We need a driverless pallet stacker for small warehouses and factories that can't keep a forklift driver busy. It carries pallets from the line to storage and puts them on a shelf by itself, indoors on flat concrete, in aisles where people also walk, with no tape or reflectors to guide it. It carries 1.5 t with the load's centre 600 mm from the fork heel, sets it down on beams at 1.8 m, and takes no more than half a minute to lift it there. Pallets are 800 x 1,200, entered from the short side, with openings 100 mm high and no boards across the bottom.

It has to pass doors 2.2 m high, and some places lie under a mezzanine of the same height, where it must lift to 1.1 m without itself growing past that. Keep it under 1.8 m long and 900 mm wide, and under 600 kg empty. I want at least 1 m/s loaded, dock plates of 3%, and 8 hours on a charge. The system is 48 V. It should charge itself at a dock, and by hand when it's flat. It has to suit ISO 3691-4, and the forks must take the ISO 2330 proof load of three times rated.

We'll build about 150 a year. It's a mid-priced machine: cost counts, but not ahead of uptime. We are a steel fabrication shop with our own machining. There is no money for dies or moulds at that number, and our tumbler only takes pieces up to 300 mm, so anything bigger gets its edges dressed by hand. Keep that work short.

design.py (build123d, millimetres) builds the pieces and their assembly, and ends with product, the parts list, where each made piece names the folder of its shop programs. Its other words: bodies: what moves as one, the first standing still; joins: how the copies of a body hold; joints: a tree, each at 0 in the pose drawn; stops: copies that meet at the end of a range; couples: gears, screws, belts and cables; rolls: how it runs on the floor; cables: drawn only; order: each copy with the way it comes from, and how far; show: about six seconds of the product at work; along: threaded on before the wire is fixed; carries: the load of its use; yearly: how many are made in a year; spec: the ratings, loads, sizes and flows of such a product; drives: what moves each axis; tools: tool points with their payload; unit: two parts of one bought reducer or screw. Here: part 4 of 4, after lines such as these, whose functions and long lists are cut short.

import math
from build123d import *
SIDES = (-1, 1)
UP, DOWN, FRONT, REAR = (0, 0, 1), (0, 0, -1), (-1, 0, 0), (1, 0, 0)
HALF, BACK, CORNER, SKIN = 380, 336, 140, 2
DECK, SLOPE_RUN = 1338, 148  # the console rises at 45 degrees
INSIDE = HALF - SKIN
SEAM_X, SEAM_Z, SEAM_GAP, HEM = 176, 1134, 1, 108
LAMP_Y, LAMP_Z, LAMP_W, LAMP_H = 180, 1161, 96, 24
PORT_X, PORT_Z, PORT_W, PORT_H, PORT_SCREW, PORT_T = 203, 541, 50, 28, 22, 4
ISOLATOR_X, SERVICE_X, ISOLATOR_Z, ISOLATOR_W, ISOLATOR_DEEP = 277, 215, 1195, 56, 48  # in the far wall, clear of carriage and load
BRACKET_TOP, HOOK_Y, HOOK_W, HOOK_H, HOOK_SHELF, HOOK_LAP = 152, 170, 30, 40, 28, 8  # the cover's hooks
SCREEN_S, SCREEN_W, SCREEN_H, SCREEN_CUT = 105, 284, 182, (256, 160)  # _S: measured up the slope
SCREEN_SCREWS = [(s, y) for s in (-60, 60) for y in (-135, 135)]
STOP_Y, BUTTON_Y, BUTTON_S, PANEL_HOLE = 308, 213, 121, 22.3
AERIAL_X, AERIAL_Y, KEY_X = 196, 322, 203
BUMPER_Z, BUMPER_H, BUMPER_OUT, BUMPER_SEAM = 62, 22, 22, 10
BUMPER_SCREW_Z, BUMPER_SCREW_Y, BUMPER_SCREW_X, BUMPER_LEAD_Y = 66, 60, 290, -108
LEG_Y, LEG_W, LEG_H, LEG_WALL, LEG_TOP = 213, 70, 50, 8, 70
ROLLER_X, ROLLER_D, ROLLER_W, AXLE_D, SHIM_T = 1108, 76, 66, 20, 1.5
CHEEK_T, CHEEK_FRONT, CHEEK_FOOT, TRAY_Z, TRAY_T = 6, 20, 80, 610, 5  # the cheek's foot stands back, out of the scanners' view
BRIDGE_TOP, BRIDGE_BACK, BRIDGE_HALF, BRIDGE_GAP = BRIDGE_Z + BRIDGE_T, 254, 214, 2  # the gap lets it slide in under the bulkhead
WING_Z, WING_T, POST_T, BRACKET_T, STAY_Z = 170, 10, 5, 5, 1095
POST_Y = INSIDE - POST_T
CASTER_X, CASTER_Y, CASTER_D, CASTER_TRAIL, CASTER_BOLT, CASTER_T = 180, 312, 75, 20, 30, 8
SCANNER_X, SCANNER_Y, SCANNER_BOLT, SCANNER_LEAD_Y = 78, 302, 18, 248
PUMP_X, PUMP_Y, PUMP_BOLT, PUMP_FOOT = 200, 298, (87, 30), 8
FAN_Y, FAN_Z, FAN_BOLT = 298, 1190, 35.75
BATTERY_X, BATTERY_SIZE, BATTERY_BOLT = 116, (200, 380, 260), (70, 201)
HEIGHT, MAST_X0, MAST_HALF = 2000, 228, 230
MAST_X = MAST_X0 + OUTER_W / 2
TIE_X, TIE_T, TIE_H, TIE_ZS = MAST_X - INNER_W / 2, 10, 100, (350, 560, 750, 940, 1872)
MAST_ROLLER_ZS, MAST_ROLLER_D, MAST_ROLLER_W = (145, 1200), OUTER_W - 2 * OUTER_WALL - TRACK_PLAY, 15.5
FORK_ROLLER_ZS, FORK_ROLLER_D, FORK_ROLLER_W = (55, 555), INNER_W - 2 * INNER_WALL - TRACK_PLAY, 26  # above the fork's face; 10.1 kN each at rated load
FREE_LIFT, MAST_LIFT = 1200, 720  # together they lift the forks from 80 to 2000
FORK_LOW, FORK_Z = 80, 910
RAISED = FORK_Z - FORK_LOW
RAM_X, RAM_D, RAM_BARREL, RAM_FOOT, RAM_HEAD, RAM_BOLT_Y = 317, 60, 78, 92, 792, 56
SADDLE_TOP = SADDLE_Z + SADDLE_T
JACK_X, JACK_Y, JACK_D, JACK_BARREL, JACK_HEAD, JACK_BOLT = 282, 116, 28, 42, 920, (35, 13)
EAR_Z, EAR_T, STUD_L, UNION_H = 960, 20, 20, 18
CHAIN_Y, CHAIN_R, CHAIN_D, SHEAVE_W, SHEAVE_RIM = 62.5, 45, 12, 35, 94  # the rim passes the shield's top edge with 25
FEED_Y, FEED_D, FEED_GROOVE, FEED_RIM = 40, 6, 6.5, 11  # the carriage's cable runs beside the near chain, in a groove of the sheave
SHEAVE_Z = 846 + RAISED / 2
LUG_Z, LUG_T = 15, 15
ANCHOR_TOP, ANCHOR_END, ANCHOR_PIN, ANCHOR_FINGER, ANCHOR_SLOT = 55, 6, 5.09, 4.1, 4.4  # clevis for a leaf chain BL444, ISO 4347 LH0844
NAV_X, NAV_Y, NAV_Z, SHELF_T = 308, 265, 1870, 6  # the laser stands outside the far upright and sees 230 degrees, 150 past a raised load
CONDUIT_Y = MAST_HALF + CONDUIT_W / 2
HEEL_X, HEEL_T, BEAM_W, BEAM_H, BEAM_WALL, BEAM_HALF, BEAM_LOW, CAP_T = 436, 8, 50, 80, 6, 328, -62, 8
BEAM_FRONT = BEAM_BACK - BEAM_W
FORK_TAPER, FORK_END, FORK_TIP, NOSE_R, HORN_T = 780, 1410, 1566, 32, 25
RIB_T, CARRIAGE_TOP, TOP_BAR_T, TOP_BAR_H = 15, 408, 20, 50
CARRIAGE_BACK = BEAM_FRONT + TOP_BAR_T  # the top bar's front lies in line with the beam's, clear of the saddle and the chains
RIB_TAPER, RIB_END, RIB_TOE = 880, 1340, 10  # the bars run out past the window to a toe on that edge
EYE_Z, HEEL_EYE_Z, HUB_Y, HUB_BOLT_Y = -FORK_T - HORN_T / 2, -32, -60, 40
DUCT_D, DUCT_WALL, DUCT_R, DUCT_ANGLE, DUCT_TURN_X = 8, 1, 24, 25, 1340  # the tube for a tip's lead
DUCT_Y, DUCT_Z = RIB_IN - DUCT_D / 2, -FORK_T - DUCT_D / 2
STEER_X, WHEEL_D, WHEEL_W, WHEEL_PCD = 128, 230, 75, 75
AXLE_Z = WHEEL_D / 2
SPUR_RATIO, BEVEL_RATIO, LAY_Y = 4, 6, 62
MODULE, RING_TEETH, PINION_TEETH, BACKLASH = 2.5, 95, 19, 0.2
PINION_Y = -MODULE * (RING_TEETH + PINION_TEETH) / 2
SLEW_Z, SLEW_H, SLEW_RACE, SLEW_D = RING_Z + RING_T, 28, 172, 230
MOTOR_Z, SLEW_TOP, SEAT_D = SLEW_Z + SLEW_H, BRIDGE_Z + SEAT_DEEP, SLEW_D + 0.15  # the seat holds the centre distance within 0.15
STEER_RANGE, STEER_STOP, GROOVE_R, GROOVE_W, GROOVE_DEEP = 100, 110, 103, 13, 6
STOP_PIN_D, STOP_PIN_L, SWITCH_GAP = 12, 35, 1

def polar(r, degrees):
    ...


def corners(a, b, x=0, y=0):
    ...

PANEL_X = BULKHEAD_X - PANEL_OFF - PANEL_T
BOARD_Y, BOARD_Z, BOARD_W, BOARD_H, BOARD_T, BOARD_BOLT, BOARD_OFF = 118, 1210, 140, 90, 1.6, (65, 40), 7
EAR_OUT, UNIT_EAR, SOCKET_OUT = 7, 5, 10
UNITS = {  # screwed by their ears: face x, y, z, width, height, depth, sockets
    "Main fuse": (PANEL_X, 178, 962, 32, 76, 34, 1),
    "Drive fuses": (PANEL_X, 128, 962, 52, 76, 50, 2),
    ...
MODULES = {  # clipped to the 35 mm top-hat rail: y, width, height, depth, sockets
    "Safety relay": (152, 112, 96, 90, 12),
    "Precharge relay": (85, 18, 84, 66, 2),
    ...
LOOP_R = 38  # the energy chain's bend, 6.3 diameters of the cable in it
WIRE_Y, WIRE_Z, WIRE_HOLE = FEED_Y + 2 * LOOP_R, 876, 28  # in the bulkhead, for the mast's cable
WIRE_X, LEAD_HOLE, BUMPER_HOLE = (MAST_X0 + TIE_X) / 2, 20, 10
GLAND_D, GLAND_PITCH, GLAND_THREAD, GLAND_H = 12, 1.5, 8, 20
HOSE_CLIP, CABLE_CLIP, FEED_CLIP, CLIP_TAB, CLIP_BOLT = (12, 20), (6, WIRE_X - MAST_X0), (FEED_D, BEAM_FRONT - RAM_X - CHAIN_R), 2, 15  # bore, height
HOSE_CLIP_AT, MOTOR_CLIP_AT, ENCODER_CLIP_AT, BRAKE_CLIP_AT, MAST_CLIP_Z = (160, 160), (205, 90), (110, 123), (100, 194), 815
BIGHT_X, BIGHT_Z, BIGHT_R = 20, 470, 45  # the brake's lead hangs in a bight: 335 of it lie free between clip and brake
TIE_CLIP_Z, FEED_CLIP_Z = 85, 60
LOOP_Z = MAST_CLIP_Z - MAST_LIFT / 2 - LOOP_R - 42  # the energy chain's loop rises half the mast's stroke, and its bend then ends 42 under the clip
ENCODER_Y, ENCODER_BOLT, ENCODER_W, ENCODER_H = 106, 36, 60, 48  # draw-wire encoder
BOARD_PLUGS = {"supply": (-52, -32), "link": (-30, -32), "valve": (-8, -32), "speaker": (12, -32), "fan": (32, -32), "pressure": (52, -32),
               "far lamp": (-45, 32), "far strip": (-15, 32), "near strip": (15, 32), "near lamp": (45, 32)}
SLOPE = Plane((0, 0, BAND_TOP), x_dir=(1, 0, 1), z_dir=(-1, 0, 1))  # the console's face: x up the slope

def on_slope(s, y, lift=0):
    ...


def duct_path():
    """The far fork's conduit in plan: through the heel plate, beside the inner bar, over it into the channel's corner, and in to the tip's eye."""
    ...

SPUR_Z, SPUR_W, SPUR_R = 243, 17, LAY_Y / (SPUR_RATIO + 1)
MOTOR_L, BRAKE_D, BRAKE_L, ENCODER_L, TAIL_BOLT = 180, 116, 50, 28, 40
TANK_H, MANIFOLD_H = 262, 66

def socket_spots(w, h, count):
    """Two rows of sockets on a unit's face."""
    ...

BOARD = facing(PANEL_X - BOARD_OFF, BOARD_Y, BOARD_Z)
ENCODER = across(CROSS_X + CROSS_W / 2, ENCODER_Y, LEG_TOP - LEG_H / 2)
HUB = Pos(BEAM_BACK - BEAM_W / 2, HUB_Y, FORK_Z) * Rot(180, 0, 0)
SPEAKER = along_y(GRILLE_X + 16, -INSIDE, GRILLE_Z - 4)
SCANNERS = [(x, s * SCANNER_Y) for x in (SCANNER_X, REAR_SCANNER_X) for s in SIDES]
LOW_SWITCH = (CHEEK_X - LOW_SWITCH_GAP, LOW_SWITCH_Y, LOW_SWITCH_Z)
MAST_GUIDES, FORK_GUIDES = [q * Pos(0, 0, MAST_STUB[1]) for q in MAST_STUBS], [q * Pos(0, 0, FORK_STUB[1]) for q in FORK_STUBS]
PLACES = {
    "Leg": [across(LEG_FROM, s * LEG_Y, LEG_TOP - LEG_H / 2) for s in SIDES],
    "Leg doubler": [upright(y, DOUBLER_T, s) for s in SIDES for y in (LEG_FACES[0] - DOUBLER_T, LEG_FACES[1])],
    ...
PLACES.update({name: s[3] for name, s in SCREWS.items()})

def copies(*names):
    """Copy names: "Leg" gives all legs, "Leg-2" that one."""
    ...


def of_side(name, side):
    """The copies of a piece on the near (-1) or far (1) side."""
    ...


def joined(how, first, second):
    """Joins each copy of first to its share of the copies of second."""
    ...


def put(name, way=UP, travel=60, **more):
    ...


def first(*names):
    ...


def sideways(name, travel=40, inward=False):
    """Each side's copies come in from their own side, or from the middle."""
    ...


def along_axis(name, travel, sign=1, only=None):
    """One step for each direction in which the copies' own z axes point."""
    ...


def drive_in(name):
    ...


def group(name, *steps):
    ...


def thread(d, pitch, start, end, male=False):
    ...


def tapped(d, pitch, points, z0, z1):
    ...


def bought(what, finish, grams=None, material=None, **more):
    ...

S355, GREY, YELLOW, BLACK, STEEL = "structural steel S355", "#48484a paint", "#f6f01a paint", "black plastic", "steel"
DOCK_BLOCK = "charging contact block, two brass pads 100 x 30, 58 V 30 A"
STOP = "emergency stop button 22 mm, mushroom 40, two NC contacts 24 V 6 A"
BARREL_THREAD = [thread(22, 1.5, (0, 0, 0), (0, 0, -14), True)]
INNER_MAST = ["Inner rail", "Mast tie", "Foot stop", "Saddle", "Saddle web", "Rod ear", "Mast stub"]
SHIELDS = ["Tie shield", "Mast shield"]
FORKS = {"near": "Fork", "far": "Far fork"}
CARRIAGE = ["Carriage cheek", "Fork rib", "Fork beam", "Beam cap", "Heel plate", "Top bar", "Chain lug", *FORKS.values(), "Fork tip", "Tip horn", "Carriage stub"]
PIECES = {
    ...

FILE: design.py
    # The whole glass measures 13.3 inch across; the lit area inside it is 236 x 146
    "Touchscreen": bought("touchscreen panel, 13.3 inch across its glass, 24 V 12 W", "#141414 plastic", 1700, threads=tapped(4, 0.7, SCREEN_SCREWS, 0, 5)),
    "Stop body": bought(STOP, BLACK, 40, threads=BARREL_THREAD),
    "Stop head": bought(STOP, "#e01018 plastic", 15),
    "Push button": bought("push button switch 22 mm, 24 V 3 A", "stainless steel", 35, threads=BARREL_THREAD),
    "Key switch": bought("flush key switch 22 mm, 60 V 10 A", BLACK, 60, threads=BARREL_THREAD),
    **{name: bought("panel nut M22 x 1.5", "nickel", 6, threads=[thread(22, 1.5, (0, 0, 0), (0, 0, 5))]) for name in ("Ring nut", "Rear ring nut")},
    "Aerial": bought("right-angle Wi-Fi antenna, stud M8", "#2a2a2a plastic", 25, threads=[thread(8, 1.25, (0, 0, 0), (0, 0, -12), True)]),
    "Lamp": bought("white LED lamp module 24 V 3 W, self-adhesive flange", "white plastic", 50, "PC"),
    "Light strip": bought("red LED strip in a curved lens, 24 V 2 W, self-adhesive flange", "#d8101c plastic", 30, "PC"),
    "Speaker": bought("voice alarm speaker 24 V 3 W, self-adhesive gasket", BLACK, 70, "ABS"),
    "Fan": bought("fan 80 x 25, 24 V 2 W", BLACK, 90, threads=tapped(4, 0.7, corners(FAN_BOLT, FAN_BOLT), 0, 25)),
    "Charge socket": bought("charging socket SBS75X with two pilot contacts, 58 V 30 A, in a panel mount", "#1c1c1c plastic", 70),
    "Socket cap": bought("push-in dust cap for an SBS75X socket", "#48484a rubber", 6, "rubber"),
    "Charge contacts": bought(DOCK_BLOCK, "#1c1c1c plastic", 220),
    "Charge pad": bought(DOCK_BLOCK, "brass", 100),
}

NAMED = dict(zip(SIDES, ("near", "far")))
GUIDES = [(f"{kind.lower()} roller {k + 1}", kind, k + 1, body, q)
          for kind, body, places in (("Mast", "inner mast", MAST_GUIDES), ("Carriage", "carriage", FORK_GUIDES)) for k, q in enumerate(places)]
MAST_PLUGS, FORK_PLUGS = copies("Thrust plug")[:4], copies("Thrust plug")[4:]
BODIES = {
    "frame": [],
    "inner mast": copies(*INNER_MAST, *SHIELDS, "Mast bearing inner", *MAST_PLUGS, "Free lift barrel", "Saddle screw", "Side plunger", "Plunger nut", "Bleed cap", "Hose union", "Overtravel screw",
                         "Cable gland", "Cable clip-2", "Clip screw-3")
    + copies("Chain anchor")[:2] + copies("Anchor nut")[:4],
    "crosshead": copies("Crosshead", "Free lift plunger", "Crosshead set screw", "Sheave bearing inner", "Sheave spacer", "Sheave circlip", "Chain keeper", "Keeper screw"),
    "carriage": copies(*CARRIAGE, "Fork conduit", "Carriage bearing inner", *FORK_PLUGS, "Fork eye", "Eye nut", "Sensor hub", "Hub screw", "Feed clip", "Feed clip screw")
    + copies("Chain anchor")[2:] + copies("Anchor nut")[4:],
    **{name: [f"{kind} roller-{k}", f"{kind} bearing outer-{k}"] for name, kind, k, _, _ in GUIDES},
    "steered unit": copies("Gearbox case", "Ring gear", "Slewing inner", "Ring screw", "Traction stator", "Motor screw", "Brake", "Brake screw", "Motor encoder", "Encoder screw"),
    "drive wheel": copies("Drive wheel", "Gearbox output", "Wheel screw"),
    "layshaft": copies("Gearbox layshaft"),
    "rotor": copies("Traction rotor", "Gearbox input", "Brake disc"),
    "pinion": copies("Pinion", "Steering shaft", "Pinion washer", "Pinion screw"),
    **{f"{n} sheave": of_side("Sheave", s) + of_side("Sheave bearing outer", s) for s, n in NAMED.items()},
    **{f"{n} roller": of_side("Load roller", s) + of_side("Roller hub", s) + of_side("Roller bearing outer", s) for s, n in NAMED.items()},
    **{f"{n} caster": of_side("Caster fork", s) for s, n in NAMED.items()},
    **{f"{n} caster wheel": of_side("Caster wheel", s) for s, n in NAMED.items()},
}


def joint(name, kind, on, moves, point, axis, **more):
    return {"name": name, "type": kind, "on": on, "moves": moves, "at": list(point), "axis": list(axis), **more}


ACROSS = (0, 1, 0)
LIFT_RANGE = [-RAISED, FREE_LIFT - RAISED]
JOINTS = [
    joint("steer", "hinge", "frame", "steered unit", (STEER_X, 0, SLEW_Z + SLEW_H / 2), UP, range=[-STEER_RANGE, STEER_RANGE]),
    joint("wheel", "hinge", "steered unit", "drive wheel", (STEER_X, 0, AXLE_Z), ACROSS),
    joint("layshaft", "hinge", "steered unit", "layshaft", (STEER_X, LAY_Y, SPUR_Z), UP),
    joint("rotor", "hinge", "steered unit", "rotor", (STEER_X, 0, MOTOR_Z), UP),
    joint("pinion", "hinge", "frame", "pinion", (STEER_X, PINION_Y, BRIDGE_TOP), UP),
    # The free-lift cylinder needs less pressure than the side pair, so the forks rise 1200 before the inner mast moves.
    joint("mast", "slide", "frame", "inner mast", (MAST_X, 0, sum(MAST_ROLLER_ZS) / 2), UP, range=[0, MAST_LIFT], after={"lift": LIFT_RANGE[1]}),
    joint("lift", "slide", "inner mast", "carriage", (MAST_X, 0, FORK_Z + sum(FORK_ROLLER_ZS) / 2), UP, range=LIFT_RANGE),
    joint("ram", "slide", "inner mast", "crosshead", (RAM_X, 0, RAM_HEAD), UP, range=[v / 2 for v in LIFT_RANGE]),
    *[joint(name, "hinge", body, name, [round(v, 2) for v in (q * Pos(0, 0, 7)).position], ACROSS) for name, _, _, body, q in GUIDES],
    *[joint(f"{n} sheave", "hinge", "crosshead", f"{n} sheave", (RAM_X, s * CHAIN_Y, SHEAVE_Z), ACROSS) for s, n in NAMED.items()],
    *[joint(f"{n} roller", "hinge", "frame", f"{n} roller", (ROLLER_X, s * LEG_Y, ROLLER_D / 2), ACROSS) for s, n in NAMED.items()],
    *[joint(f"{n} swivel", "hinge", "frame", f"{n} caster", (CASTER_X, s * CASTER_Y, 125), UP) for s, n in NAMED.items()],
    *[joint(f"{n} caster wheel", "hinge", f"{n} caster", f"{n} caster wheel", (CASTER_X + CASTER_TRAIL, s * CASTER_Y, CASTER_D / 2), ACROSS) for s, n in NAMED.items()],
]

WELDS = [  # MAG fillet welds, the stubs' groove welds and the cover hooks' spot welds
    ("Leg", "Leg doubler"), ("Leg", "Roller cheek"), ("Leg end", "Roller cheek"), ("Cross tube", "Leg doubler-1"), ("Cross tube", "Leg doubler-3"), ("Base plate", "Leg"), ("Base plate", "Leg doubler"),
    ("Base plate", "Cross tube"), ("Leg", "Leg sole"), ("Leg sole", "Leg doubler"), ("Bay cheek", "Tray ledge"), ("Front cover", "Cover hook"),
    ("Outer rail-2", "Laser conduit"), ("Outer rail-2", "Laser shelf"), ("Laser conduit", "Laser shelf"),
    ("Base plate", "Skirt"), ("Base plate", "Outer rail"), ("Head packer", "Outer rail"), ("Head plate", "Head packer"), ("Base plate", "Bay cheek"), ("Bay cheek", "Outer rail"), ("Bay cheek", "Bridge ledge"),
    ("Bulkhead", "Bay cheek"), ("Bulkhead", "Outer rail"), ("Bulkhead", "Deck pad"), ("Wing plate", "Bay cheek"), ("Wing plate", "Outer rail"), ("Seam post", "Wing plate"), ("Post stay", "Seam post"),
    ("Post stay", "Outer rail"), ("Rear panel", "Outer rail"), ("Console bearer", "Outer rail"), ("Stop rest", "Console bearer"), ("Bay cheek", "Cover bracket"),
    ("Inner rail-1", "Mast tie"), ("Inner rail-2", "Mast tie"), ("Inner rail", "Foot stop"), ("Inner rail", "Mast stub"), ("Mast tie-2", "Saddle"), ("Saddle", "Saddle web"),
    *[(tie, "Saddle web") for tie in copies("Mast tie")[:3]], ("Mast tie-4", "Rod ear"), *[(side, shield) for side in copies("Inner rail") for shield in SHIELDS],
    ("Fork beam", "Carriage cheek"), ("Fork beam", "Fork rib"), ("Fork beam", "Beam cap"), ("Fork beam", "Heel plate"), ("Heel plate", "Beam cap"), ("Heel plate", "Carriage cheek"), ("Top bar", "Carriage cheek"),
    ("Fork beam", "Chain lug"), ("Fork tip", "Tip horn"), ("Carriage cheek", "Carriage stub"), ("Carriage cheek", "Fork conduit"),
    *[(FORKS[n], other) for s, n in NAMED.items() for other in ("Heel plate", "Fork beam", *[of_side(name, s)[0] for name in ("Carriage cheek", "Fork rib", "Fork tip", "Tip horn", "Fork conduit")])],
]
PRESSED = [("Mast stub", "Mast bearing inner"), ("Mast roller", "Mast bearing outer"), ("Carriage stub", "Carriage bearing inner"), ("Carriage roller", "Carriage bearing outer"),
           ("Sheave", "Sheave bearing outer"), ("Charge socket", "Socket cap"), ("Laser conduit", "Conduit bush"),
           ("Roller hub", "Roller bearing outer"), ("Slewing outer", "Stop pin"), ("Electrical plate", "Board standoff")]
BONDED = [("Hood", "Lamp"), ("Hood", "Light strip"), ("Hood", "Speaker"), *zip(copies("Mast stub", "Carriage stub"), copies("Thrust plug"))]  # the plugs by thread locker
JOINS = [j for how, pairs in (("weld", WELDS), ("press", PRESSED), ("glue", BONDED),
                              ("snap", [*[("DIN rail", n) for n in MODULES], ("Crosshead", "Sheave circlip"), ("Roller axle", "Axle circlip"), ("Bulkhead", "Bulkhead grommet"),
                                        ("Wing plate-1", "Plate grommet-1"), ("Wing plate-2", "Plate grommet-2"), ("Wing plate-1", "Plate grommet-3"), ("Wing plate-2", "Plate grommet-4")]))
         for pair in pairs for j in joined(how, *pair)]


def wheel_group(name, side, wheel, bearing, *between):
    """A wheel with a bearing pressed in from each end."""
    rings = list(zip(of_side(f"{bearing} inner", side), of_side(f"{bearing} outer", side)))
    way = Plane(PLACES[wheel[0]][side > 0]).z_dir
    return group(name, first(*[c for n in wheel for c in of_side(n, side)]), put(rings[0], -way, 30), *[put(of_side(n, side), way, 70) for n in between], put(rings[1], way, 30))


def guides_on(kind):
    return [put(f"@{name} unit", Plane(q).z_dir, 40) for name, of, _, _, q in GUIDES if of == kind]


SLOPE_OUT = tuple(SLOPE.z_dir)
ORDER = [
    first("Leg"), put("Leg sole", DOWN),
    *[put([f"{n}-{k + 1}"], (0, way, 0), 30) for n in ("Leg doubler", "Roller cheek") for k, way in enumerate((1, -1, -1, 1))],
    put("Leg end"), put("Cross tube"), put("Base plate"), put("Outer rail"), put("Head packer", FRONT), put("Head plate", FRONT), put("Bay cheek", FRONT, 240),
    *sideways("Bridge ledge", inward=True), put("Bulkhead", FRONT, 240), put("Deck pad", REAR),
    put("Skirt", FRONT, 350), *sideways("Wing plate"), *sideways("Console bearer"), *sideways("Stop rest"), *sideways("Seam post"), put("Post stay"), put("Rear panel", REAR), put("Cover bracket", FRONT),
    *sideways("Tray ledge", inward=True), put("Laser conduit", ACROSS), put("Laser shelf", ACROSS),
    # wheels and bumper
    put("Bumper", FRONT, 380), *drive_in("Bumper screw"),
    *[step for s, n in NAMED.items() for step in (wheel_group(f"{n} load roller", s, ["Roller hub", "Load roller"], "Roller bearing", "Roller spacer"), put(f"@{n} load roller", UP, 90))],
    put("Roller shim"), *sideways("Roller axle", 100), *sideways("Axle circlip", 10, inward=True),

    *[put([f"Caster {n}-{k}" for n in ("plate", "fork", "wheel")], DOWN, 180) for k in (1, 2)], *drive_in("Caster screw"),
    *[put([f"Safety scanner-{k + 1}"], path=[[-20, 0, 0], [0, math.copysign(120, y), 0]]) if x > SCANNER_X else put([f"Safety scanner-{k + 1}"], (0, y / SCANNER_Y, 0), 120) for k, (x, y) in enumerate(SCANNERS)],
    *drive_in("Scanner screw"),
    put("Navigation laser", ACROSS, 80), *drive_in("Laser screw"), put("Conduit bush", DOWN, 20),
    put("Plate grommet", UP, 20), put("Bulkhead grommet", FRONT, 15), put(["Hose clip-1"], UP, 30), put(["Cable clip-1"], REAR, 20),
    *along_axis("Clip screw", 8, only=copies("Clip screw")[:2]),
    # the steered drive
    put("Drive bridge", FRONT, 280), *drive_in("Ledge screw"),
    put("Traction drive", FRONT, 240), *drive_in("Drive screw"), put("Steering drive", FRONT, 340), *drive_in("Upright screw"),
    group("slewing bearing", first("Slewing outer", "Slewing inner"), put("Stop pin", DOWN)),  # the outer ring lies on the anvil, and the pin is pressed in to stand 5 below the inner ring
    group("drive", first("Gearbox case", "Gearbox input", "Gearbox layshaft", "Gearbox output"), put("Drive wheel", (0, -1, 0), 170), *drive_in("Wheel screw"),
          put("Ring gear"), put("@slewing bearing"), *drive_in("Ring screw")),
    put("@drive", DOWN, 330), *drive_in("Bridge screw"), put("Home switch"), put("Switch nut", UP, 30),
    group("guard", first("Gear guard"), put("Height switch", FRONT), put("Height switch nut", FRONT)), put("@guard", REAR), *drive_in("Guard screw"),
    group("traction motor", first("Traction stator", "Traction rotor"), put(["Brake", "Brake disc"], UP, 80), *drive_in("Brake screw"), put("Motor encoder", UP, 30), *drive_in("Encoder screw")),
    put("@traction motor"), *drive_in("Motor screw"),
    group("steering motor", first("Steering motor", "Steering shaft"), put("Pinion", DOWN), put("Pinion washer", DOWN, 10), *drive_in("Pinion screw")),
    put("@steering motor", UP, 90), *drive_in("Steering screw"),
    # masts, carriage and cylinders
    put("Height encoder", REAR), *drive_in("Wire encoder screw"),
    *[put([f"Side barrel-{k}", f"Side plunger-{k}"], REAR, 120) for k in (1, 2)], *drive_in("Foot screw"),
    *[group(f"{name} unit", first(f"{kind} roller-{k}"), put([f"{kind} bearing {ring}-{k}" for ring in ("inner", "outer")], -Plane(q).z_dir, 30)) for name, kind, k, _, q in GUIDES],
    group("inner mast", first("Inner rail"), *sideways("Mast stub"), put("Foot stop", DOWN), put("Mast tie", FRONT), put("Saddle", REAR), put("Saddle web", REAR, 90), put("Rod ear", REAR),
          put(SHIELDS, FRONT), put(copies("Anchor nut")[0:4:2], UP, 30), put(copies("Chain anchor")[:2]), put(copies("Anchor nut")[1:4:2], DOWN, 30),  # set once; the carriage's anchors level the forks
          put("Cable gland", UP, 20), put(["Cable clip-2"], FRONT, 20), put(["Clip screw-3"], FRONT, 8), *guides_on("Mast"), *along_axis("Thrust plug", 12, only=MAST_PLUGS)),
    put("@inner mast", UP, HEIGHT), put("Plunger nut", UP, 25), put(["Bleed cap", "Hose union"], UP, 20),
    put(["Free lift barrel", "Free lift plunger"], path=[[0, 0, 580], [120, 0, 0]]), *drive_in("Saddle screw"),
    *[group(f"{n} fork", first(FORKS[n]), put(of_side("Fork conduit", s), path=[[0, s * 20, 0], [0, 0, -70]])) for s, n in NAMED.items()],
    group("carriage", first("Fork beam"), put("Carriage cheek", FRONT, RIB_END - BEAM_FRONT + 40), put("Fork rib", DOWN, 100), put("Top bar"), put("Chain lug", FRONT), put("Heel plate", UP, 150),
          *[put(f"@{n} fork", path=[[70, 0, 0], [0, 0, 90]]) for n in NAMED.values()], *sideways("Beam cap"), put("Fork tip", REAR), put("Tip horn", DOWN), *sideways("Carriage stub"), *guides_on("Carriage"), *along_axis("Thrust plug", 12, only=FORK_PLUGS),
          put("Fork eye", REAR), put("Eye nut", path=[[-45, 0, 0], [0, 0, -60]]),
          put(copies("Anchor nut")[4::2], UP, 30), put(copies("Chain anchor")[2:], UP, 80), put(copies("Anchor nut")[5::2], DOWN, 30),
          put("Sensor hub", DOWN), *drive_in("Hub screw"), put("Feed clip", FRONT, 20), *drive_in("Feed clip screw")),
    put("@carriage", UP, HEIGHT - FORK_Z + 80), *drive_in("Overtravel screw"),
    *[wheel_group(f"{n} chain sheave", s, ["Sheave"], "Sheave bearing", "Sheave spacer") for s, n in NAMED.items()],
    group("crosshead", first("Crosshead"), *[put(f"@{n} chain sheave", (0, s, 0)) for s, n in NAMED.items()], *sideways("Sheave circlip", 15)),
    put("@crosshead", path=[[0, 0, 150], [150, 0, 0]]), *drive_in("Crosshead set screw"), put("Chain keeper", UP, 80), *drive_in("Keeper screw"),
    # hydraulic and electrical gear
    put("Charge socket", (0, 1, 0), 30), *drive_in("Port screw"),
    group("tray", first("Battery tray"), put(["Hose clip-2", "Cable clip-3", "Cable clip-4"], DOWN, 30), *drive_in("Tray clip screw")),
    put("@tray", FRONT, 240), *drive_in("Tray screw"), put("Power unit", path=[[0, 0, 8], [-320, 0, 0]]), *drive_in("Pump screw"),
    put("Fan", FRONT), *drive_in("Fan screw"), put("Plate pillar", FRONT, 20),
    group("electrical plate", first("Electrical plate"), put("Board standoff", REAR, 20), put("Interface board", FRONT), *drive_in("Board screw"), put("DIN rail", FRONT), *drive_in("Rail screw"),
          put([n for n, u in UNITS.items() if u[0] == PANEL_X], FRONT), *drive_in("Unit screw"), put(list(MODULES), FRONT)),
    put("@electrical plate", FRONT, 240), *drive_in("Plate screw"), put("Battery", FRONT, 240), *drive_in("Battery screw"),
    # covers
    group("hood", first("Hood"), put("Lamp", REAR, 30), *[put([f"Light strip-{k + 1}"], -Plane(q).x_dir, 30) for k, q in enumerate(PLACES["Light strip"])], put("Speaker", ACROSS, 30),
          put("Seam strip", REAR, 30), *drive_in("Band screw"),
          put("Isolator", (0, -1, 0), 40), put("Service socket", ACROSS, 35), put(["Rear ring nut-1"], (0, -1, 0), 35), put(["Rear ring nut-2"], ACROSS, 25),
          put(["Push button-3"], (0, -1, 0), 40), put(["Rear ring nut-3"], ACROSS, 40)),
    put("@hood", FRONT, 360), *drive_in("Hood screw"), put("Socket cap", (0, -1, 0), 15), put(["Charge contacts", "Charge pad"], ACROSS, 30), *drive_in("Dock screw"),
    group("console", first("Console"), put("Touchscreen", SLOPE_OUT), *drive_in("Screen screw"), *[put([f"Stop body-{k}", f"Stop head-{k}"], SLOPE_OUT) for k in (1, 2)], put(copies("Push button")[:2], SLOPE_OUT),
          put("Key switch"), *along_axis("Ring nut", 50, -1), put("Aerial"), put("Aerial nut", DOWN, 20)),
    put("@console", path=[[0, 0, 170], [-400, 0, 0]]), *drive_in("Console screw"),
    put("Window guard", FRONT), *drive_in("Window screw"),
    # the cover goes up behind the band with its foot held out, and the foot then swings in onto the brackets
    group("cover", first("Front cover"), put("Cover hook", REAR, 30)),
    put("@cover", turn={"at": [22, 0, SEAM_Z], "axis": list(ACROSS), "angle": 1.8}, path=[[0, 0, -HOOK_LAP - 2], [-200, 0, 0]]), *drive_in("Cover screw"),
]

# ================= chains, pipes and wiring =================

def lead(d, finish, *route):
    """A cable along straight runs with round corners. A word in route names the body that carries the points after it; a point's fourth number is its corner's radius."""
    body, stations = "frame", []
    for item in route:
        if isinstance(item, str):
            body = item
        else:
            x, y, z, radius = (*item, 3.3 * d)[:4]
            stations.append((body, Vector(x, y, z), radius))
    ways = [(b[1] - a[1]).normalized() for a, b in zip(stations, stations[1:])]
    through = [(*stations[0][:2], ways[0])]
    for (body, corner, radius), before, after in zip(stations[1:], ways, ways[1:]):
        back = radius * math.tan(math.radians(before.get_angle(after)) / 2)
        for point, way in ((corner - before * back, before), (corner + after * back, after)):
            if (point - through[-1][1]).length > 1:
                through.append((body, point, way))
    through.append((*stations[-1][:2], ways[-1]))
    return {"d": d, "finish": finish, "through": [[b, [round(v, 2) for v in p], [round(v, 3) for v in w]] for b, p, w in through]}


def socket(name, k):
    """Socket k of a unit; the upper row comes first, each from the far side."""
    w, h, depth, count = (UNITS.get(name) or MODULES[name])[-4:]
    return (PLACES[name][0] * Pos(*socket_spots(w, h, count)[k], depth + SOCKET_OUT)).position


def safety(name):
    return socket("Safety relay", SAFETY_PORTS.index(name))


def network(name):
    return socket("Network switch", NETWORK_PORTS.index(name))


def plug(name):
    return (BOARD * Pos(*BOARD_PLUGS[name], BOARD_T)).position


def out(point, lane):
    """From a socket straight out to the plane x = lane."""
    return [point, (lane, point.Y, point.Z)]


def patch(d, finish, a, b, lane, *via):
    return lead(d, finish, *out(a, lane), *[(lane, y, z) for y, z in via], *out(b, lane)[::-1])


def to_steering(k, lane, down_from=None):
    """The last run to a socket of the steering drive, in the plane y = lane."""
    end = socket("Steering drive", k)
    return [*([(end.X, lane, down_from)] if down_from else []), (end.X, lane, end.Z), end]


def from_scanner(k, offset, x, y, z):
    """From a scanner through its grommet, up to the height z, and over to the riser at (x, y), which it meets 100 higher."""
    hole = PLACES["Plate grommet"][k].position + Vector(offset, 0, 0)
    return [(hole.X, math.copysign(SCANNER_Y - 30, y), WING_Z - 28), (hole.X, hole.Y, WING_Z - 28), (hole.X, hole.Y, z + offset), (x, y, z + offset + 100)]


def over_sheave(y):
    return [["crosshead", [RAM_X - u, y, SHEAVE_Z + v], [v / CHAIN_R, 0, u / CHAIN_R]] for u, v in (polar(CHAIN_R + 0.2, a) for a in range(0, 181, 45))]


def behind_console(s, y, depth, run=22):
    return [on_slope(s, y, -depth).position, on_slope(s, y, -depth - run).position]


RED, DARK, ORANGE, SIGNAL, SAFE, DATA, BLUE = "red rubber", "black rubber", "orange rubber", "grey rubber", "yellow rubber", "green rubber", "blue rubber"
NAV, RAIL_24 = "Navigation controller", "Terminal blocks"
SAFETY_PORTS = ("far stop", "valve", "far rear scanner", "far scanner", "fork eyes", "reset", "near stop", "bumper", "near scanner", "near rear scanner", "charger", "network",
                "traction torque", "traction speed", "brake", "load", "contactor", "precharge", "pump", "steering torque", "steering angle", "height", "supply", "leg reset")
NETWORK_PORTS = ("controller", "safety", "screen", "service", "far rear scanner", "laser", "far scanner", "radio", "near scanner", "near rear scanner", "supply")
RISERS = {"near scanner": (36, -275, 220), "far scanner": (36, 275, 220), "near rear scanner": (44, -295, 220), "far rear scanner": (50, 290, 750)}  # the last clears the power unit
BATTERY_TOP, PUMP_TOP = TRAY_Z + BATTERY_SIZE[2], WING_Z + WING_T + TANK_H + MANIFOLD_H
ROD_TOP, HUB_X, HUB_Z = EAR_Z + EAR_T + STUD_L / 2 + UNION_H, HUB.position.X, FORK_Z - 17
MOTOR_LEAD_Z, ENCODER_LEAD_Z = TRAY_Z - TRAY_T - HOSE_CLIP[1], TRAY_Z - TRAY_T - CABLE_CLIP[1]
MOTOR_TOP, MOTOR_LEAD_Y, WIRE_OUT_Z = MOTOR_Z + MOTOR_L, socket("Traction drive", 1).Y, ENCODER.position.Z + ENCODER_H / 2

# BL444 leaf chains, 44 kN each against 7.7 of load: from the saddle over the sheaves to the carriage.
CHAINS = [{"d": CHAIN_D, "finish": "blackened steel", "through": [
    ["inner mast", [RAM_X - CHAIN_R, s * CHAIN_Y, SADDLE_TOP + ANCHOR_TOP], UP],
    *over_sheave(s * CHAIN_Y),
    ["carriage", [RAM_X + CHAIN_R, s * CHAIN_Y, FORK_Z + LUG_Z + LUG_T + ANCHOR_TOP], DOWN]]} for s in SIDES]

# Steel tube throughout, since no line crosses a joint: 12 x 1.5 from the power unit to the far cylinder, 10 x 1.5 on to the near one,
# and 10 x 1.5 from the far plunger to the free-lift cylinder. Each ends in a G1/4 cutting-ring fitting, which is left out
PIPES = [
    lead(12, STEEL, (PUMP_X - 55, PUMP_Y - 28, PUMP_TOP - 42), (85, PUMP_Y - 28, PUMP_TOP - 42), (85, 270, 250), (100, HOSE_CLIP_AT[1], 250), (100, HOSE_CLIP_AT[1], 100), (195, HOSE_CLIP_AT[1], 100),
         (225, 132, 100), (JACK_X - 25, 132, 100)),
    lead(10, STEEL, (JACK_X - 16, JACK_Y - 25, 102), (JACK_X - 16, 25 - JACK_Y, 102)),
    lead(10, STEEL, "inner mast", (JACK_X, JACK_Y, ROD_TOP), (JACK_X, JACK_Y, ROD_TOP + 66), (348, JACK_Y, ROD_TOP + 66), (348, JACK_Y, 860), (RAM_X, JACK_Y, 790), (RAM_X, JACK_Y, SADDLE_TOP + 60),
         (RAM_X, RAM_BARREL / 2 + 6, SADDLE_TOP + 60)),
]

# 48 V, 125 A: battery, main fuse, isolator, main contactor, the pump controller's bus studs, and back to the battery (16 mm2 singles).
#   The precharge relay bridges the open contactor through 22 ohm (2.5 A) for half a second before it closes.
#   Pump motor: from its controller (55 A, 16 mm2). Through the drive fuses: traction drive (40 A, 110 A peak, 2 x 6 mm2), steering drive (11 A, 25 A peak, 2 x 2.5 mm2).
#   Charging, from the main fuse, ahead of the isolator, through the 32 A breaker (30 A, 2 x 4 mm2): the shrouded hand socket straight, so it charges a flat or isolated truck;
#   the dock's pads alone through the charge contactor, which closes only in the dock.
# 24 V, 12 A: isolator, 10 A breaker, key switch, converter, fused terminal blocks; from there controller, safety relay, network switch, radio, touchscreen, interface board,
#   and the logic of both drives, so that speed and angle are read with the main contactor open. Scanners, laser, switches, buttons and encoders take their supply through their own cables.
# Traction motor and its encoder: traction drive, a cable each. Steering motor, its encoder and the home switch: steering drive.
# Brake: safety relay, six cores: both poles of each coil (1.7 A in all) and the loop of the second coil's capacitor.
# Safety relay, programmable, two channels. Inputs: both stop buttons, bumper, both resets, four scanners, fork eyes, height switch, the load's transmitter, the hand socket's pilot contacts,
#   and wheel speed and steering angle fed through from the drives.
#   Outputs: main contactor, precharge, brake, torque off on both drives, the pump's enable, and the lowering valve's supply on the interface board.
#   Emergency stop (button, bumper, overspeed): all outputs fall. With over 300 kg (2.7 MPa) the capacitor's loop is open, and both brake circuits close at once. The console's near button resets.
#   Protective stop (scanner, fork eye): pump and lowering valve stop at once, the drive ramps down at 1 m/s2 with the contactor closed, the brake then holds,
#   and the truck goes on 2 s after the field is clear. A stop from between the legs, or from close beside them, holds until the near wall's button resets it. The scanners' fields follow speed and steering, and ring the whole truck while it lifts; their warning fields slow it first.
#   Hand charger: its plug bridges the pilot contacts, and the brake stays shut, with torque and pump off; a resistor across them shows a broken lead.
#   Overload: from 1650 kg (12.8 MPa in the free lift, 15.6 above it) pump and travel are cut, and the forks only lower. The higher limit needs both the height switch and the height encoder.
#   Watched speeds: 1.5 m/s cover first and straight, 1.2 laden. It creeps at 0.3 m/s, as ISO 3691-4 asks, in tight curves, with the forks above 260,
#   and forks first wherever the rear scanners' lane is shut by lowered forks, a pallet or a rack. Cover first with a field muted it goes 0.15 m/s, and stops within the bumper's 22.
# CAN: controller, traction drive, steering drive, pump controller, battery, height encoder (a broken wire reads out of range).
# Ethernet: controller, safety relay, the four scanners (their scans map the cover's side), navigation laser, touchscreen, radio, service socket.
# Interface board (RS485 from the controller): lowering valve, pressure transmitter, lamps, light strips, speaker, fan. Lowering ends when the pressure shows a slack chain.
POWER = [
    lead(9, RED, (51, 158, BATTERY_TOP + 24), (51, 158, 943), (110, 178, 943), socket("Main fuse", 1)),
    *[lead(9, RED, *out(end, lane), (lane, 270, end.Z), (ISOLATOR_X + dx, INSIDE - 26, end.Z), (ISOLATOR_X + dx, INSIDE - 26, ISOLATOR_Z - ISOLATOR_W / 2))
      for end, lane, dx in ((socket("Main fuse", 0), 130, -14), (socket("Main contactor", 2), 90, 14))],
    patch(9, RED, socket("Main contactor", 1), socket("Pump controller", 1), 96),
    *[patch(4, RED, socket("Precharge relay", k), socket("Main contactor", to) + Vector(0, -7, 0), lane) for k, to, lane in ((2, 2, 104), (3, 1, 112))],
    lead(9, DARK, (51, 122, BATTERY_TOP + 24), (51, 122, 943), *out(socket("Pump controller", 3), 70)[::-1]),
    *[lead(9, finish, *out(socket("Pump controller", k), lane), (lane, 40, 910 + 12 * j), (lane, y, 910 + 12 * j), (lane, y, PUMP_TOP + 165), (PUMP_X - 58, y, PUMP_TOP + 165))
      for j, (finish, k, lane, y) in enumerate(((RED, 4, 104, PUMP_Y - 14), (DARK, 0, 88, PUMP_Y + 6)))],
    patch(7, RED, socket("Main contactor", 1) + Vector(0, 7, 0), socket("Drive fuses", 1), 84),
    patch(7, DARK, socket("Pump controller", 5), socket("Drive fuses", 3), 80),
    lead(12, ORANGE, *out(socket("Drive fuses", 0), 24), (24, 250, 981), (50, 262, 600), (60, 262, 410), (105, 201, 410), socket("Traction drive", 4)),
    lead(8, ORANGE, *out(socket("Drive fuses", 2), 110), (110, -262, 900), (110, -262, 640), *to_steering(2, -310, 600)),
    lead(12, ORANGE, *out(socket("Traction drive", 1), 120), (120, MOTOR_LEAD_Y, MOTOR_LEAD_Z), (MOTOR_CLIP_AT[0], MOTOR_LEAD_Y, MOTOR_LEAD_Z), (MOTOR_CLIP_AT[0], 0, MOTOR_LEAD_Z),
         "steered unit", (STEER_X - 71, 0, MOTOR_LEAD_Z), (STEER_X - 71, 0, MOTOR_TOP - 10)),
    lead(8, ORANGE, *to_steering(0, -310)[::-1], (100, -310, 509), (100, -200, 509), (40, -200, 509), (40, PINION_Y, 509), (STEER_X - 44, PINION_Y, BRIDGE_TOP + 175)),
    lead(10, RED, (PORT_X - PORT_W / 2 + 0.5, 10 - POST_Y, PORT_Z), (125, 10 - POST_Y, PORT_Z), (60, -280, 900), *out(socket("Breakers", 7), 60)[::-1]),
    lead(10, RED, (PORT_X - PORT_W / 2 + 0.5, POST_Y - 10, PORT_Z), (125, POST_Y - 10, PORT_Z), (66, 310, 1000), *out(socket("Charge contactor", 3), 66)[::-1]),
    patch(6, RED, socket("Charge contactor", 1), socket("Breakers", 6), 108),
    patch(6, DARK, socket("Charge contactor", 5), socket("Breakers", 3), 98),
    patch(6, DARK, socket("Breakers", 5), socket("Pump controller", 3) + Vector(0, 7, 0), 86),
    patch(6, RED, socket("Breakers", 4), socket("Main fuse", 0) + Vector(0, -8, 0), 64),
    patch(7, RED, socket("Breakers", 0), socket("Main contactor", 2) + Vector(0, 7, 0), 78),
    lead(5, RED, *out(socket("Breakers", 1), 104), (104, 10, 1150), (150, 10, 1284), (KEY_X, 4, 1284), (KEY_X, 4, DECK - 32)),
    lead(5, RED, (KEY_X, -4, DECK - 32), (KEY_X, -4, 1284), (150, -4, 1284), (96, -4, 1150), *out(socket("Converter", 0), 96)[::-1]),
    patch(5, DARK, socket("Converter", 2), socket("Pump controller", 3) + Vector(0, -7, 0), 125),
    patch(6, BLUE, socket("Converter", 1), socket(RAIL_24, 9), 100),
]
CONTROL = [
    *[patch(5, BLUE, socket(RAIL_24, k), to, lane) for k, to, lane in ((2, socket(NAV, 8), 130), (5, safety("supply"), 90), (8, network("supply"), 104), (7, socket("Radio client", 3), 94), (0, plug("supply"), 84))],
    lead(4, BLUE, *out(socket(RAIL_24, 6), 116), (116, -44, 1016), (116, 256, 1016), (130, 234, 700), (130, 234, 545), (140, 190, 545), (140, 149, 545), *out(socket("Traction drive", 2), 140)[::-1]),
    lead(4, BLUE, *out(socket(RAIL_24, 3), 122), (122, -76, 1026), (122, -276, 1026), (316, -290, 640), *to_steering(3, -296, 580)),
    lead(5, BLUE, *out(socket(RAIL_24, 4), 110), (110, -60, 1190), *behind_console(SCREEN_S - 40, -60, 30)[::-1]),
    lead(5, DATA, *out(network("screen"), 100), (100, -100, 1185), *behind_console(SCREEN_S - 40, -100, 30)[::-1]),
    lead(5, DATA, *out(network("service"), 78), (78, -100, 1146), (78, 296, 1146), (SERVICE_X, 296, ISOLATOR_Z), (SERVICE_X, HALF - 30, ISOLATOR_Z)),
    lead(6, DATA, *out(network("laser"), 88), (88, -110, 1156), (88, CONDUIT_Y, 1156), (NAV_X, CONDUIT_Y, 1156), (NAV_X, CONDUIT_Y, NAV_Z + SHELF_T)),
    patch(5, DATA, network("controller"), socket(NAV, 14), 104),
    patch(5, DATA, network("safety"), safety("network"), 52),
    patch(5, DATA, network("radio"), socket("Radio client", 2), 100),
    *[lead(5, DATA, *from_scanner(k, 3.5, x + 8, y, z), (x + 8, y, network(name).Z), *out(network(name), x + 8)[::-1]) for k, (name, (x, y, z)) in enumerate(RISERS.items())],
    patch(4, SIGNAL, socket(NAV, 2), socket("Charge contactor", 2), 116),
    patch(4, SIGNAL, socket(NAV, 0), plug("link"), 135),
    patch(5, SIGNAL, socket(NAV, 9), socket("Pump controller", 2) + Vector(0, -7, 0), 120),
    lead(5, SIGNAL, *out(socket(NAV, 13), 76), (76, -140, 1000), (41, -140, 940), (41, -140, BATTERY_TOP + 12)),
    lead(5, SIGNAL, *out(socket(NAV, 15), 120), (120, -250, 1176), (140, -250, 640), *to_steering(1, -296, 580)),
    lead(5, SIGNAL, *out(socket(NAV, 10), 82), (82, 245, 1150), (112, 245, 530), (125, 201, 490), socket("Traction drive", 0)),
    lead(6, SIGNAL, *out(socket("Traction drive", 3), 140), (140, ENCODER_CLIP_AT[1], ENCODER_LEAD_Z), (40, ENCODER_CLIP_AT[1], ENCODER_LEAD_Z), (40, 82, MOTOR_TOP + BRAKE_L + 14),
         "steered unit", (STEER_X, 82, MOTOR_TOP + BRAKE_L + 14), (STEER_X, 28, MOTOR_TOP + BRAKE_L + 14)),
    lead(4, SIGNAL, (STEER_X, GROOVE_R, SLEW_Z + SWITCH_GAP + 68), (STEER_X, GROOVE_R, 375), (215, 70, 375), (215, -195, 385), (170, -195, 385), (170, -300, 385), *to_steering(4, -300)),
    lead(4, SIGNAL, *behind_console(BUTTON_S, BUTTON_Y, 34), *out(socket(NAV, 1), 135)[::-1]),
    lead(3, DARK, (AERIAL_X, -AERIAL_Y, DECK - 12), (AERIAL_X, -AERIAL_Y, 1300), (108, -230, 1130), *out(socket("Radio client", 1), 108)[::-1]),
    lead(3, DARK, (AERIAL_X, AERIAL_Y, DECK - 12), (AERIAL_X, AERIAL_Y, 1300), (110, 240, 1142), (110, -140, 1142), *out(socket("Radio client", 0), 110)[::-1]),
    lead(4, SIGNAL, (340, ENCODER_Y - 18, WIRE_OUT_Z), (340, ENCODER_Y - 18, 86), (310, 68, 86), (250, 68, 86), (215, 190, 120), (108, 190, 270), (108, 240, 270), (92, 240, 330), (92, 240, 1135), *out(socket(NAV, 11), 92)[::-1]),
    lead(1, STEEL, (367, ENCODER_Y, WIRE_OUT_Z), "carriage", (367, ENCODER_Y, FORK_Z + CARRIAGE_TOP - 50), (CARRIAGE_BACK - TOP_BAR_T, ENCODER_Y, FORK_Z + CARRIAGE_TOP - 40)),
]
STOP_CIRCUIT = [
    *[lead(5, SAFE, *behind_console(BUTTON_S, s * STOP_Y, 42), (72, s * 260, 1135), *out(safety(f"{n} stop"), 72)[::-1]) for s, n in NAMED.items()],
    lead(4, SIGNAL, *behind_console(BUTTON_S, -BUTTON_Y, 34), (64, -BUTTON_Y, 1128), *out(safety("reset"), 64)[::-1]),
    lead(4, SIGNAL, (ISOLATOR_X, 34 - HALF, ISOLATOR_Z), (ISOLATOR_X, 60 - HALF, ISOLATOR_Z), (130, -300, 1160), (116, -300, 1030), *out(safety("leg reset"), 93)[::-1]),
    lead(4, SAFE, (0, BUMPER_LEAD_Y, BUMPER_Z + 9), (22, BUMPER_LEAD_Y, BUMPER_Z + 9), (22, BUMPER_LEAD_Y, 150), (75, -190, 260), (75, -262, 260), (26, -262, 380), (26, -262, 1080), (26, 100, 1080),
         *out(safety("bumper"), 40)[::-1]),
    *[lead(6, SAFE, *from_scanner(k, -3.5, x, y, z), (x, y, safety(name).Z), *out(safety(name), x)[::-1]) for k, (name, (x, y, z)) in enumerate(RISERS.items())],
    lead(4, SAFE, (LOW_SWITCH[0] - 48, *LOW_SWITCH[1:]), (190, *LOW_SWITCH[1:]), (160, -200, 260), (160, -262, 260), (76, -270, 340), (76, -270, 1040), *out(safety("height"), 76)[::-1]),
    *[lead(5, SAFE, *out(safety(name), lane), (lane, 250, 1010), (x, 240, 700), (x, 240, 410), *out(socket("Traction drive", k), x)[::-1])
      for name, k, lane, x in (("traction torque", 5, 90, 112), ("traction speed", 6, 82, 102))],
    *[lead(5, SAFE, *out(safety(name), lane), (lane, -245, 1020), (lane + 90, -262, 660), *to_steering(k, y, 560)) for name, k, lane, y in (("steering torque", 6, 50, -325), ("steering angle", 5, 42, -335))],
    lead(6, SAFE, *out(safety("brake"), 70), (70, 246, 1000), (165, 242, 720), (165, 242, 545), (165, BRAKE_CLIP_AT[1], 545), (165, BRAKE_CLIP_AT[1], ENCODER_LEAD_Z),
         *[(BIGHT_X, BRAKE_CLIP_AT[1], z, BIGHT_R) for z in (ENCODER_LEAD_Z, BIGHT_Z)],
         "steered unit", (STEER_X, 120, MOTOR_TOP + BRAKE_L / 2, BIGHT_R), (STEER_X, BRAKE_D / 2, MOTOR_TOP + BRAKE_L / 2)),
    lead(5, SAFE, *out(safety("load"), 58), (58, PUMP_Y - 28, 980), (74, PUMP_Y - 28, PUMP_TOP - 12), (PUMP_X - 85, PUMP_Y - 28, PUMP_TOP - 12)),
    lead(4, SAFE, (PORT_X - PORT_W / 2 + 0.5, 10 - POST_Y, PORT_Z - 9), (115, 10 - POST_Y, PORT_Z - 9), (30, -284, 900), (30, -284, 1120), (30, 60, 1120), *out(safety("charger"), 30)[::-1]),
    patch(4, SAFE, safety("contactor"), socket("Main contactor", 0), 95),
    patch(4, SAFE, safety("precharge"), socket("Precharge relay", 0), 84),
    patch(4, SAFE, safety("pump"), socket("Pump controller", 2) + Vector(0, 7, 0), 70),
    patch(4, SAFE, safety("valve"), plug("supply") + Vector(0, -5, 0), 90),
]
OUTPUTS = [
    *[lead(3, SIGNAL, *out(plug(f"{n} lamp"), 122), (60, s * LAMP_Y, LAMP_Z), (SKIN + 14, s * LAMP_Y, LAMP_Z)) for s, n in NAMED.items()],
    *[lead(3, SIGNAL, *out(plug(f"{n} strip"), 126), *[(q * Pos(r, 0, 0)).position for r in (70, CORNER - SKIN - 5)]) for n, q in zip(NAMED.values(), PLACES["Light strip"])],
    lead(3, SIGNAL, *out(plug("speaker"), 140), (140, -300, 1205), *[(SPEAKER * Pos(0, 0, z)).position for z in (50, 24)]),
    lead(3, SIGNAL, *out(plug("fan"), 144), (144, -240, 1150), (280, -FAN_Y, FAN_Z), (BACK - SKIN - 25, -FAN_Y, FAN_Z)),
    lead(3, SIGNAL, *out(plug("valve"), 150), (150, 260, 1150), (76, PUMP_Y + 16, 950), (76, PUMP_Y + 16, PUMP_TOP - 24), (PUMP_X - 95, PUMP_Y + 16, PUMP_TOP - 24)),
    lead(4, SIGNAL, *out(plug("pressure"), 160), (160, 250, 1140), (120, PUMP_Y + 40, 1000), (120, PUMP_Y + 40, PUMP_TOP - 12), (PUMP_X - 45, PUMP_Y + 40, PUMP_TOP - 12)),
]
# The carriage's feed follows the mast's stage in an energy chain, 10 x 12, R38, between the clips on bulkhead and tie: its fixed leg hangs 396 with the mast down.
# It follows the free lift as the chains do: from the gland in the saddle, over the near sheave on a radius of 7.5 diameters, to the clamp on the beam.
MAST_LOOP = [(WIRE_X, -WIRE_Y, LOOP_Z, LOOP_R), (WIRE_X, -FEED_Y, LOOP_Z, LOOP_R), "inner mast"]
FEED_UP = lead(FEED_D, SAFE, *out(safety("fork eyes"), 58), (58, -WIRE_Y, 1010), (100, -WIRE_Y, WIRE_Z + 4), (WIRE_X, -WIRE_Y, WIRE_Z + 4), *MAST_LOOP,
               (WIRE_X, -FEED_Y, TIE_ZS[0] + TIE_H + 20), (RAM_X - CHAIN_R, -FEED_Y, TIE_ZS[1] - 20), (RAM_X - CHAIN_R, -FEED_Y, SADDLE_TOP + GLAND_H))
FEED_DOWN = lead(FEED_D, SAFE, "carriage", (RAM_X + CHAIN_R, -FEED_Y, FORK_Z + BEAM_H), (RAM_X + CHAIN_R, -FEED_Y, HUB_Z), (HUB_X - 15, -FEED_Y, HUB_Z))
MAST_WIRING = [
    lead(10, DARK, (WIRE_X, -WIRE_Y, MAST_CLIP_Z - 6), *MAST_LOOP, (WIRE_X, -FEED_Y, TIE_ZS[0] + TIE_CLIP_Z - 6)),
    {**FEED_UP, "through": FEED_UP["through"] + over_sheave(-FEED_Y) + FEED_DOWN["through"]},
    *[lead(4, SIGNAL, "carriage", (HUB_X, HUB_Y + s * (HUB_BOLT_Y - 8), HUB_Z), (HUB_X, s * DUCT_Y, FORK_Z + DUCT_Z), *[(x, s * y, FORK_Z + DUCT_Z, DUCT_R) for x, y in duct_path()[1:-1]],
           (duct_path()[-1][0] + DUCT_D / math.tan(math.radians(DUCT_ANGLE)), s * LEG_Y, FORK_Z + DUCT_Z), (FORK_TIP - 65, s * LEG_Y, FORK_Z + EYE_Z), (FORK_TIP - 49, s * LEG_Y, FORK_Z + EYE_Z)) for s in SIDES],
    lead(4, SIGNAL, "carriage", (HEEL_X - 48, 0, FORK_Z + HEEL_EYE_Z), (374, 0, FORK_Z + HEEL_EYE_Z), (374, HUB_Y - 20, HUB_Z - 6), (HUB_X - 15, HUB_Y - 20, HUB_Z - 6)),
]
CABLES = CHAINS + PIPES + POWER + CONTROL + STOP_CIRCUIT + OUTPUTS + MAST_WIRING

product = {
    "name": "Driverless pallet stacker 1.5 t",
    "yearly": 150,
    "pieces": PIECES,
    "bodies": BODIES,
    "joins": JOINS,
    "joints": JOINTS,
    "stops": [
        {"joint": "mast", "at": 0, "between": ["Side plunger-1", "Side barrel-1"]},
        {"joint": "mast", "at": MAST_LIFT, "between": ["Side plunger-1", "Side barrel-1"]},
        {"joint": "lift", "at": LIFT_RANGE[0], "between": ["Carriage roller-1", "Foot stop-1"]},
        {"joint": "lift", "at": LIFT_RANGE[1], "between": ["Free lift plunger-1", "Free lift barrel-1"]},
    ],
    "couples": [
        {"follows": "pinion", "drive": "steer", "ratio": -RING_TEETH / PINION_TEETH, "between": ["Pinion-1", "Ring gear-1"]},
        {"follows": "layshaft", "drive": "wheel", "ratio": -BEVEL_RATIO, "between": ["Gearbox layshaft-1", "Gearbox output-1"], "unit": True},
        {"follows": "rotor", "drive": "layshaft", "ratio": -SPUR_RATIO, "between": ["Gearbox input-1", "Gearbox layshaft-1"], "unit": True},
        {"follows": "ram", "drive": "lift", "ratio": 0.5, "cable": True},
    ],
    "drives": [
        {"joint": "wheel", "by": ["Traction stator-1", "Traction rotor-1"], "rated": 107, "peak": 310, "speed": 750, "brake": True},  # 1.5 m/s
        {"joint": "steer", "by": ["Steering motor-1", "Steering shaft-1"], "rated": 215, "peak": 430, "speed": 90},
        # Rated at the 15 MPa that 2 kW give, peak at the 16 MPa relief, less 6% of friction; speeds at 6.2 l/min.
        # The cylinders have no brake: the check valve and the shut lowering valve trap the oil
        {"joint": "lift", "by": ["Free lift barrel-1", "Free lift plunger-1"], "rated": 19900, "peak": 21200, "speed": 73, "brake": True},
        {"joint": "mast", "by": ["Side barrel-1", "Side plunger-1"], "rated": 17400, "peak": 18500, "speed": 83, "brake": True},  # the force is that of both side cylinders
    ],
    "tools": [{"on": "Fork-1", "at": [HEEL_X + 600, 0, FORK_Z], "payload_kg": 1500}],  # both forks share the load
    "rolls": {"along": [1, 0, 0], "driven_by": "wheel",
              "wheels": [["wheel", "Drive wheel-1"], *[[f"{n} {j}", f"{c}-{k + 1}"] for k, n in enumerate(NAMED.values()) for j, c in (("roller", "Load roller"), ("caster wheel", "Caster wheel"))]]},
    "carries": [{"on": copies(*FORKS.values()), "newtons": 14715}],
    "cables": CABLES,
    "order": ORDER,
    "show": [
        {"move": {"lift": LIFT_RANGE[0]}, "seconds": 1},
        {"move": {"wheel": 250}, "seconds": 1},
        {"move": {"lift": LIFT_RANGE[1]}, "seconds": 1.5},
        {"move": {"mast": MAST_LIFT}, "seconds": 1},
        {"move": {"mast": 0}, "seconds": 0.7},
        {"move": {"lift": 0, "wheel": 0}, "seconds": 1},
        {"move": {"steer": 90}, "seconds": 0.6},
        {"move": {"steer": 0}, "seconds": 0.6},
    ],
    "spec": {"size": [1620, 820, 2000], "grams": 450000, "volts": 48, "run_hours": 8},
}
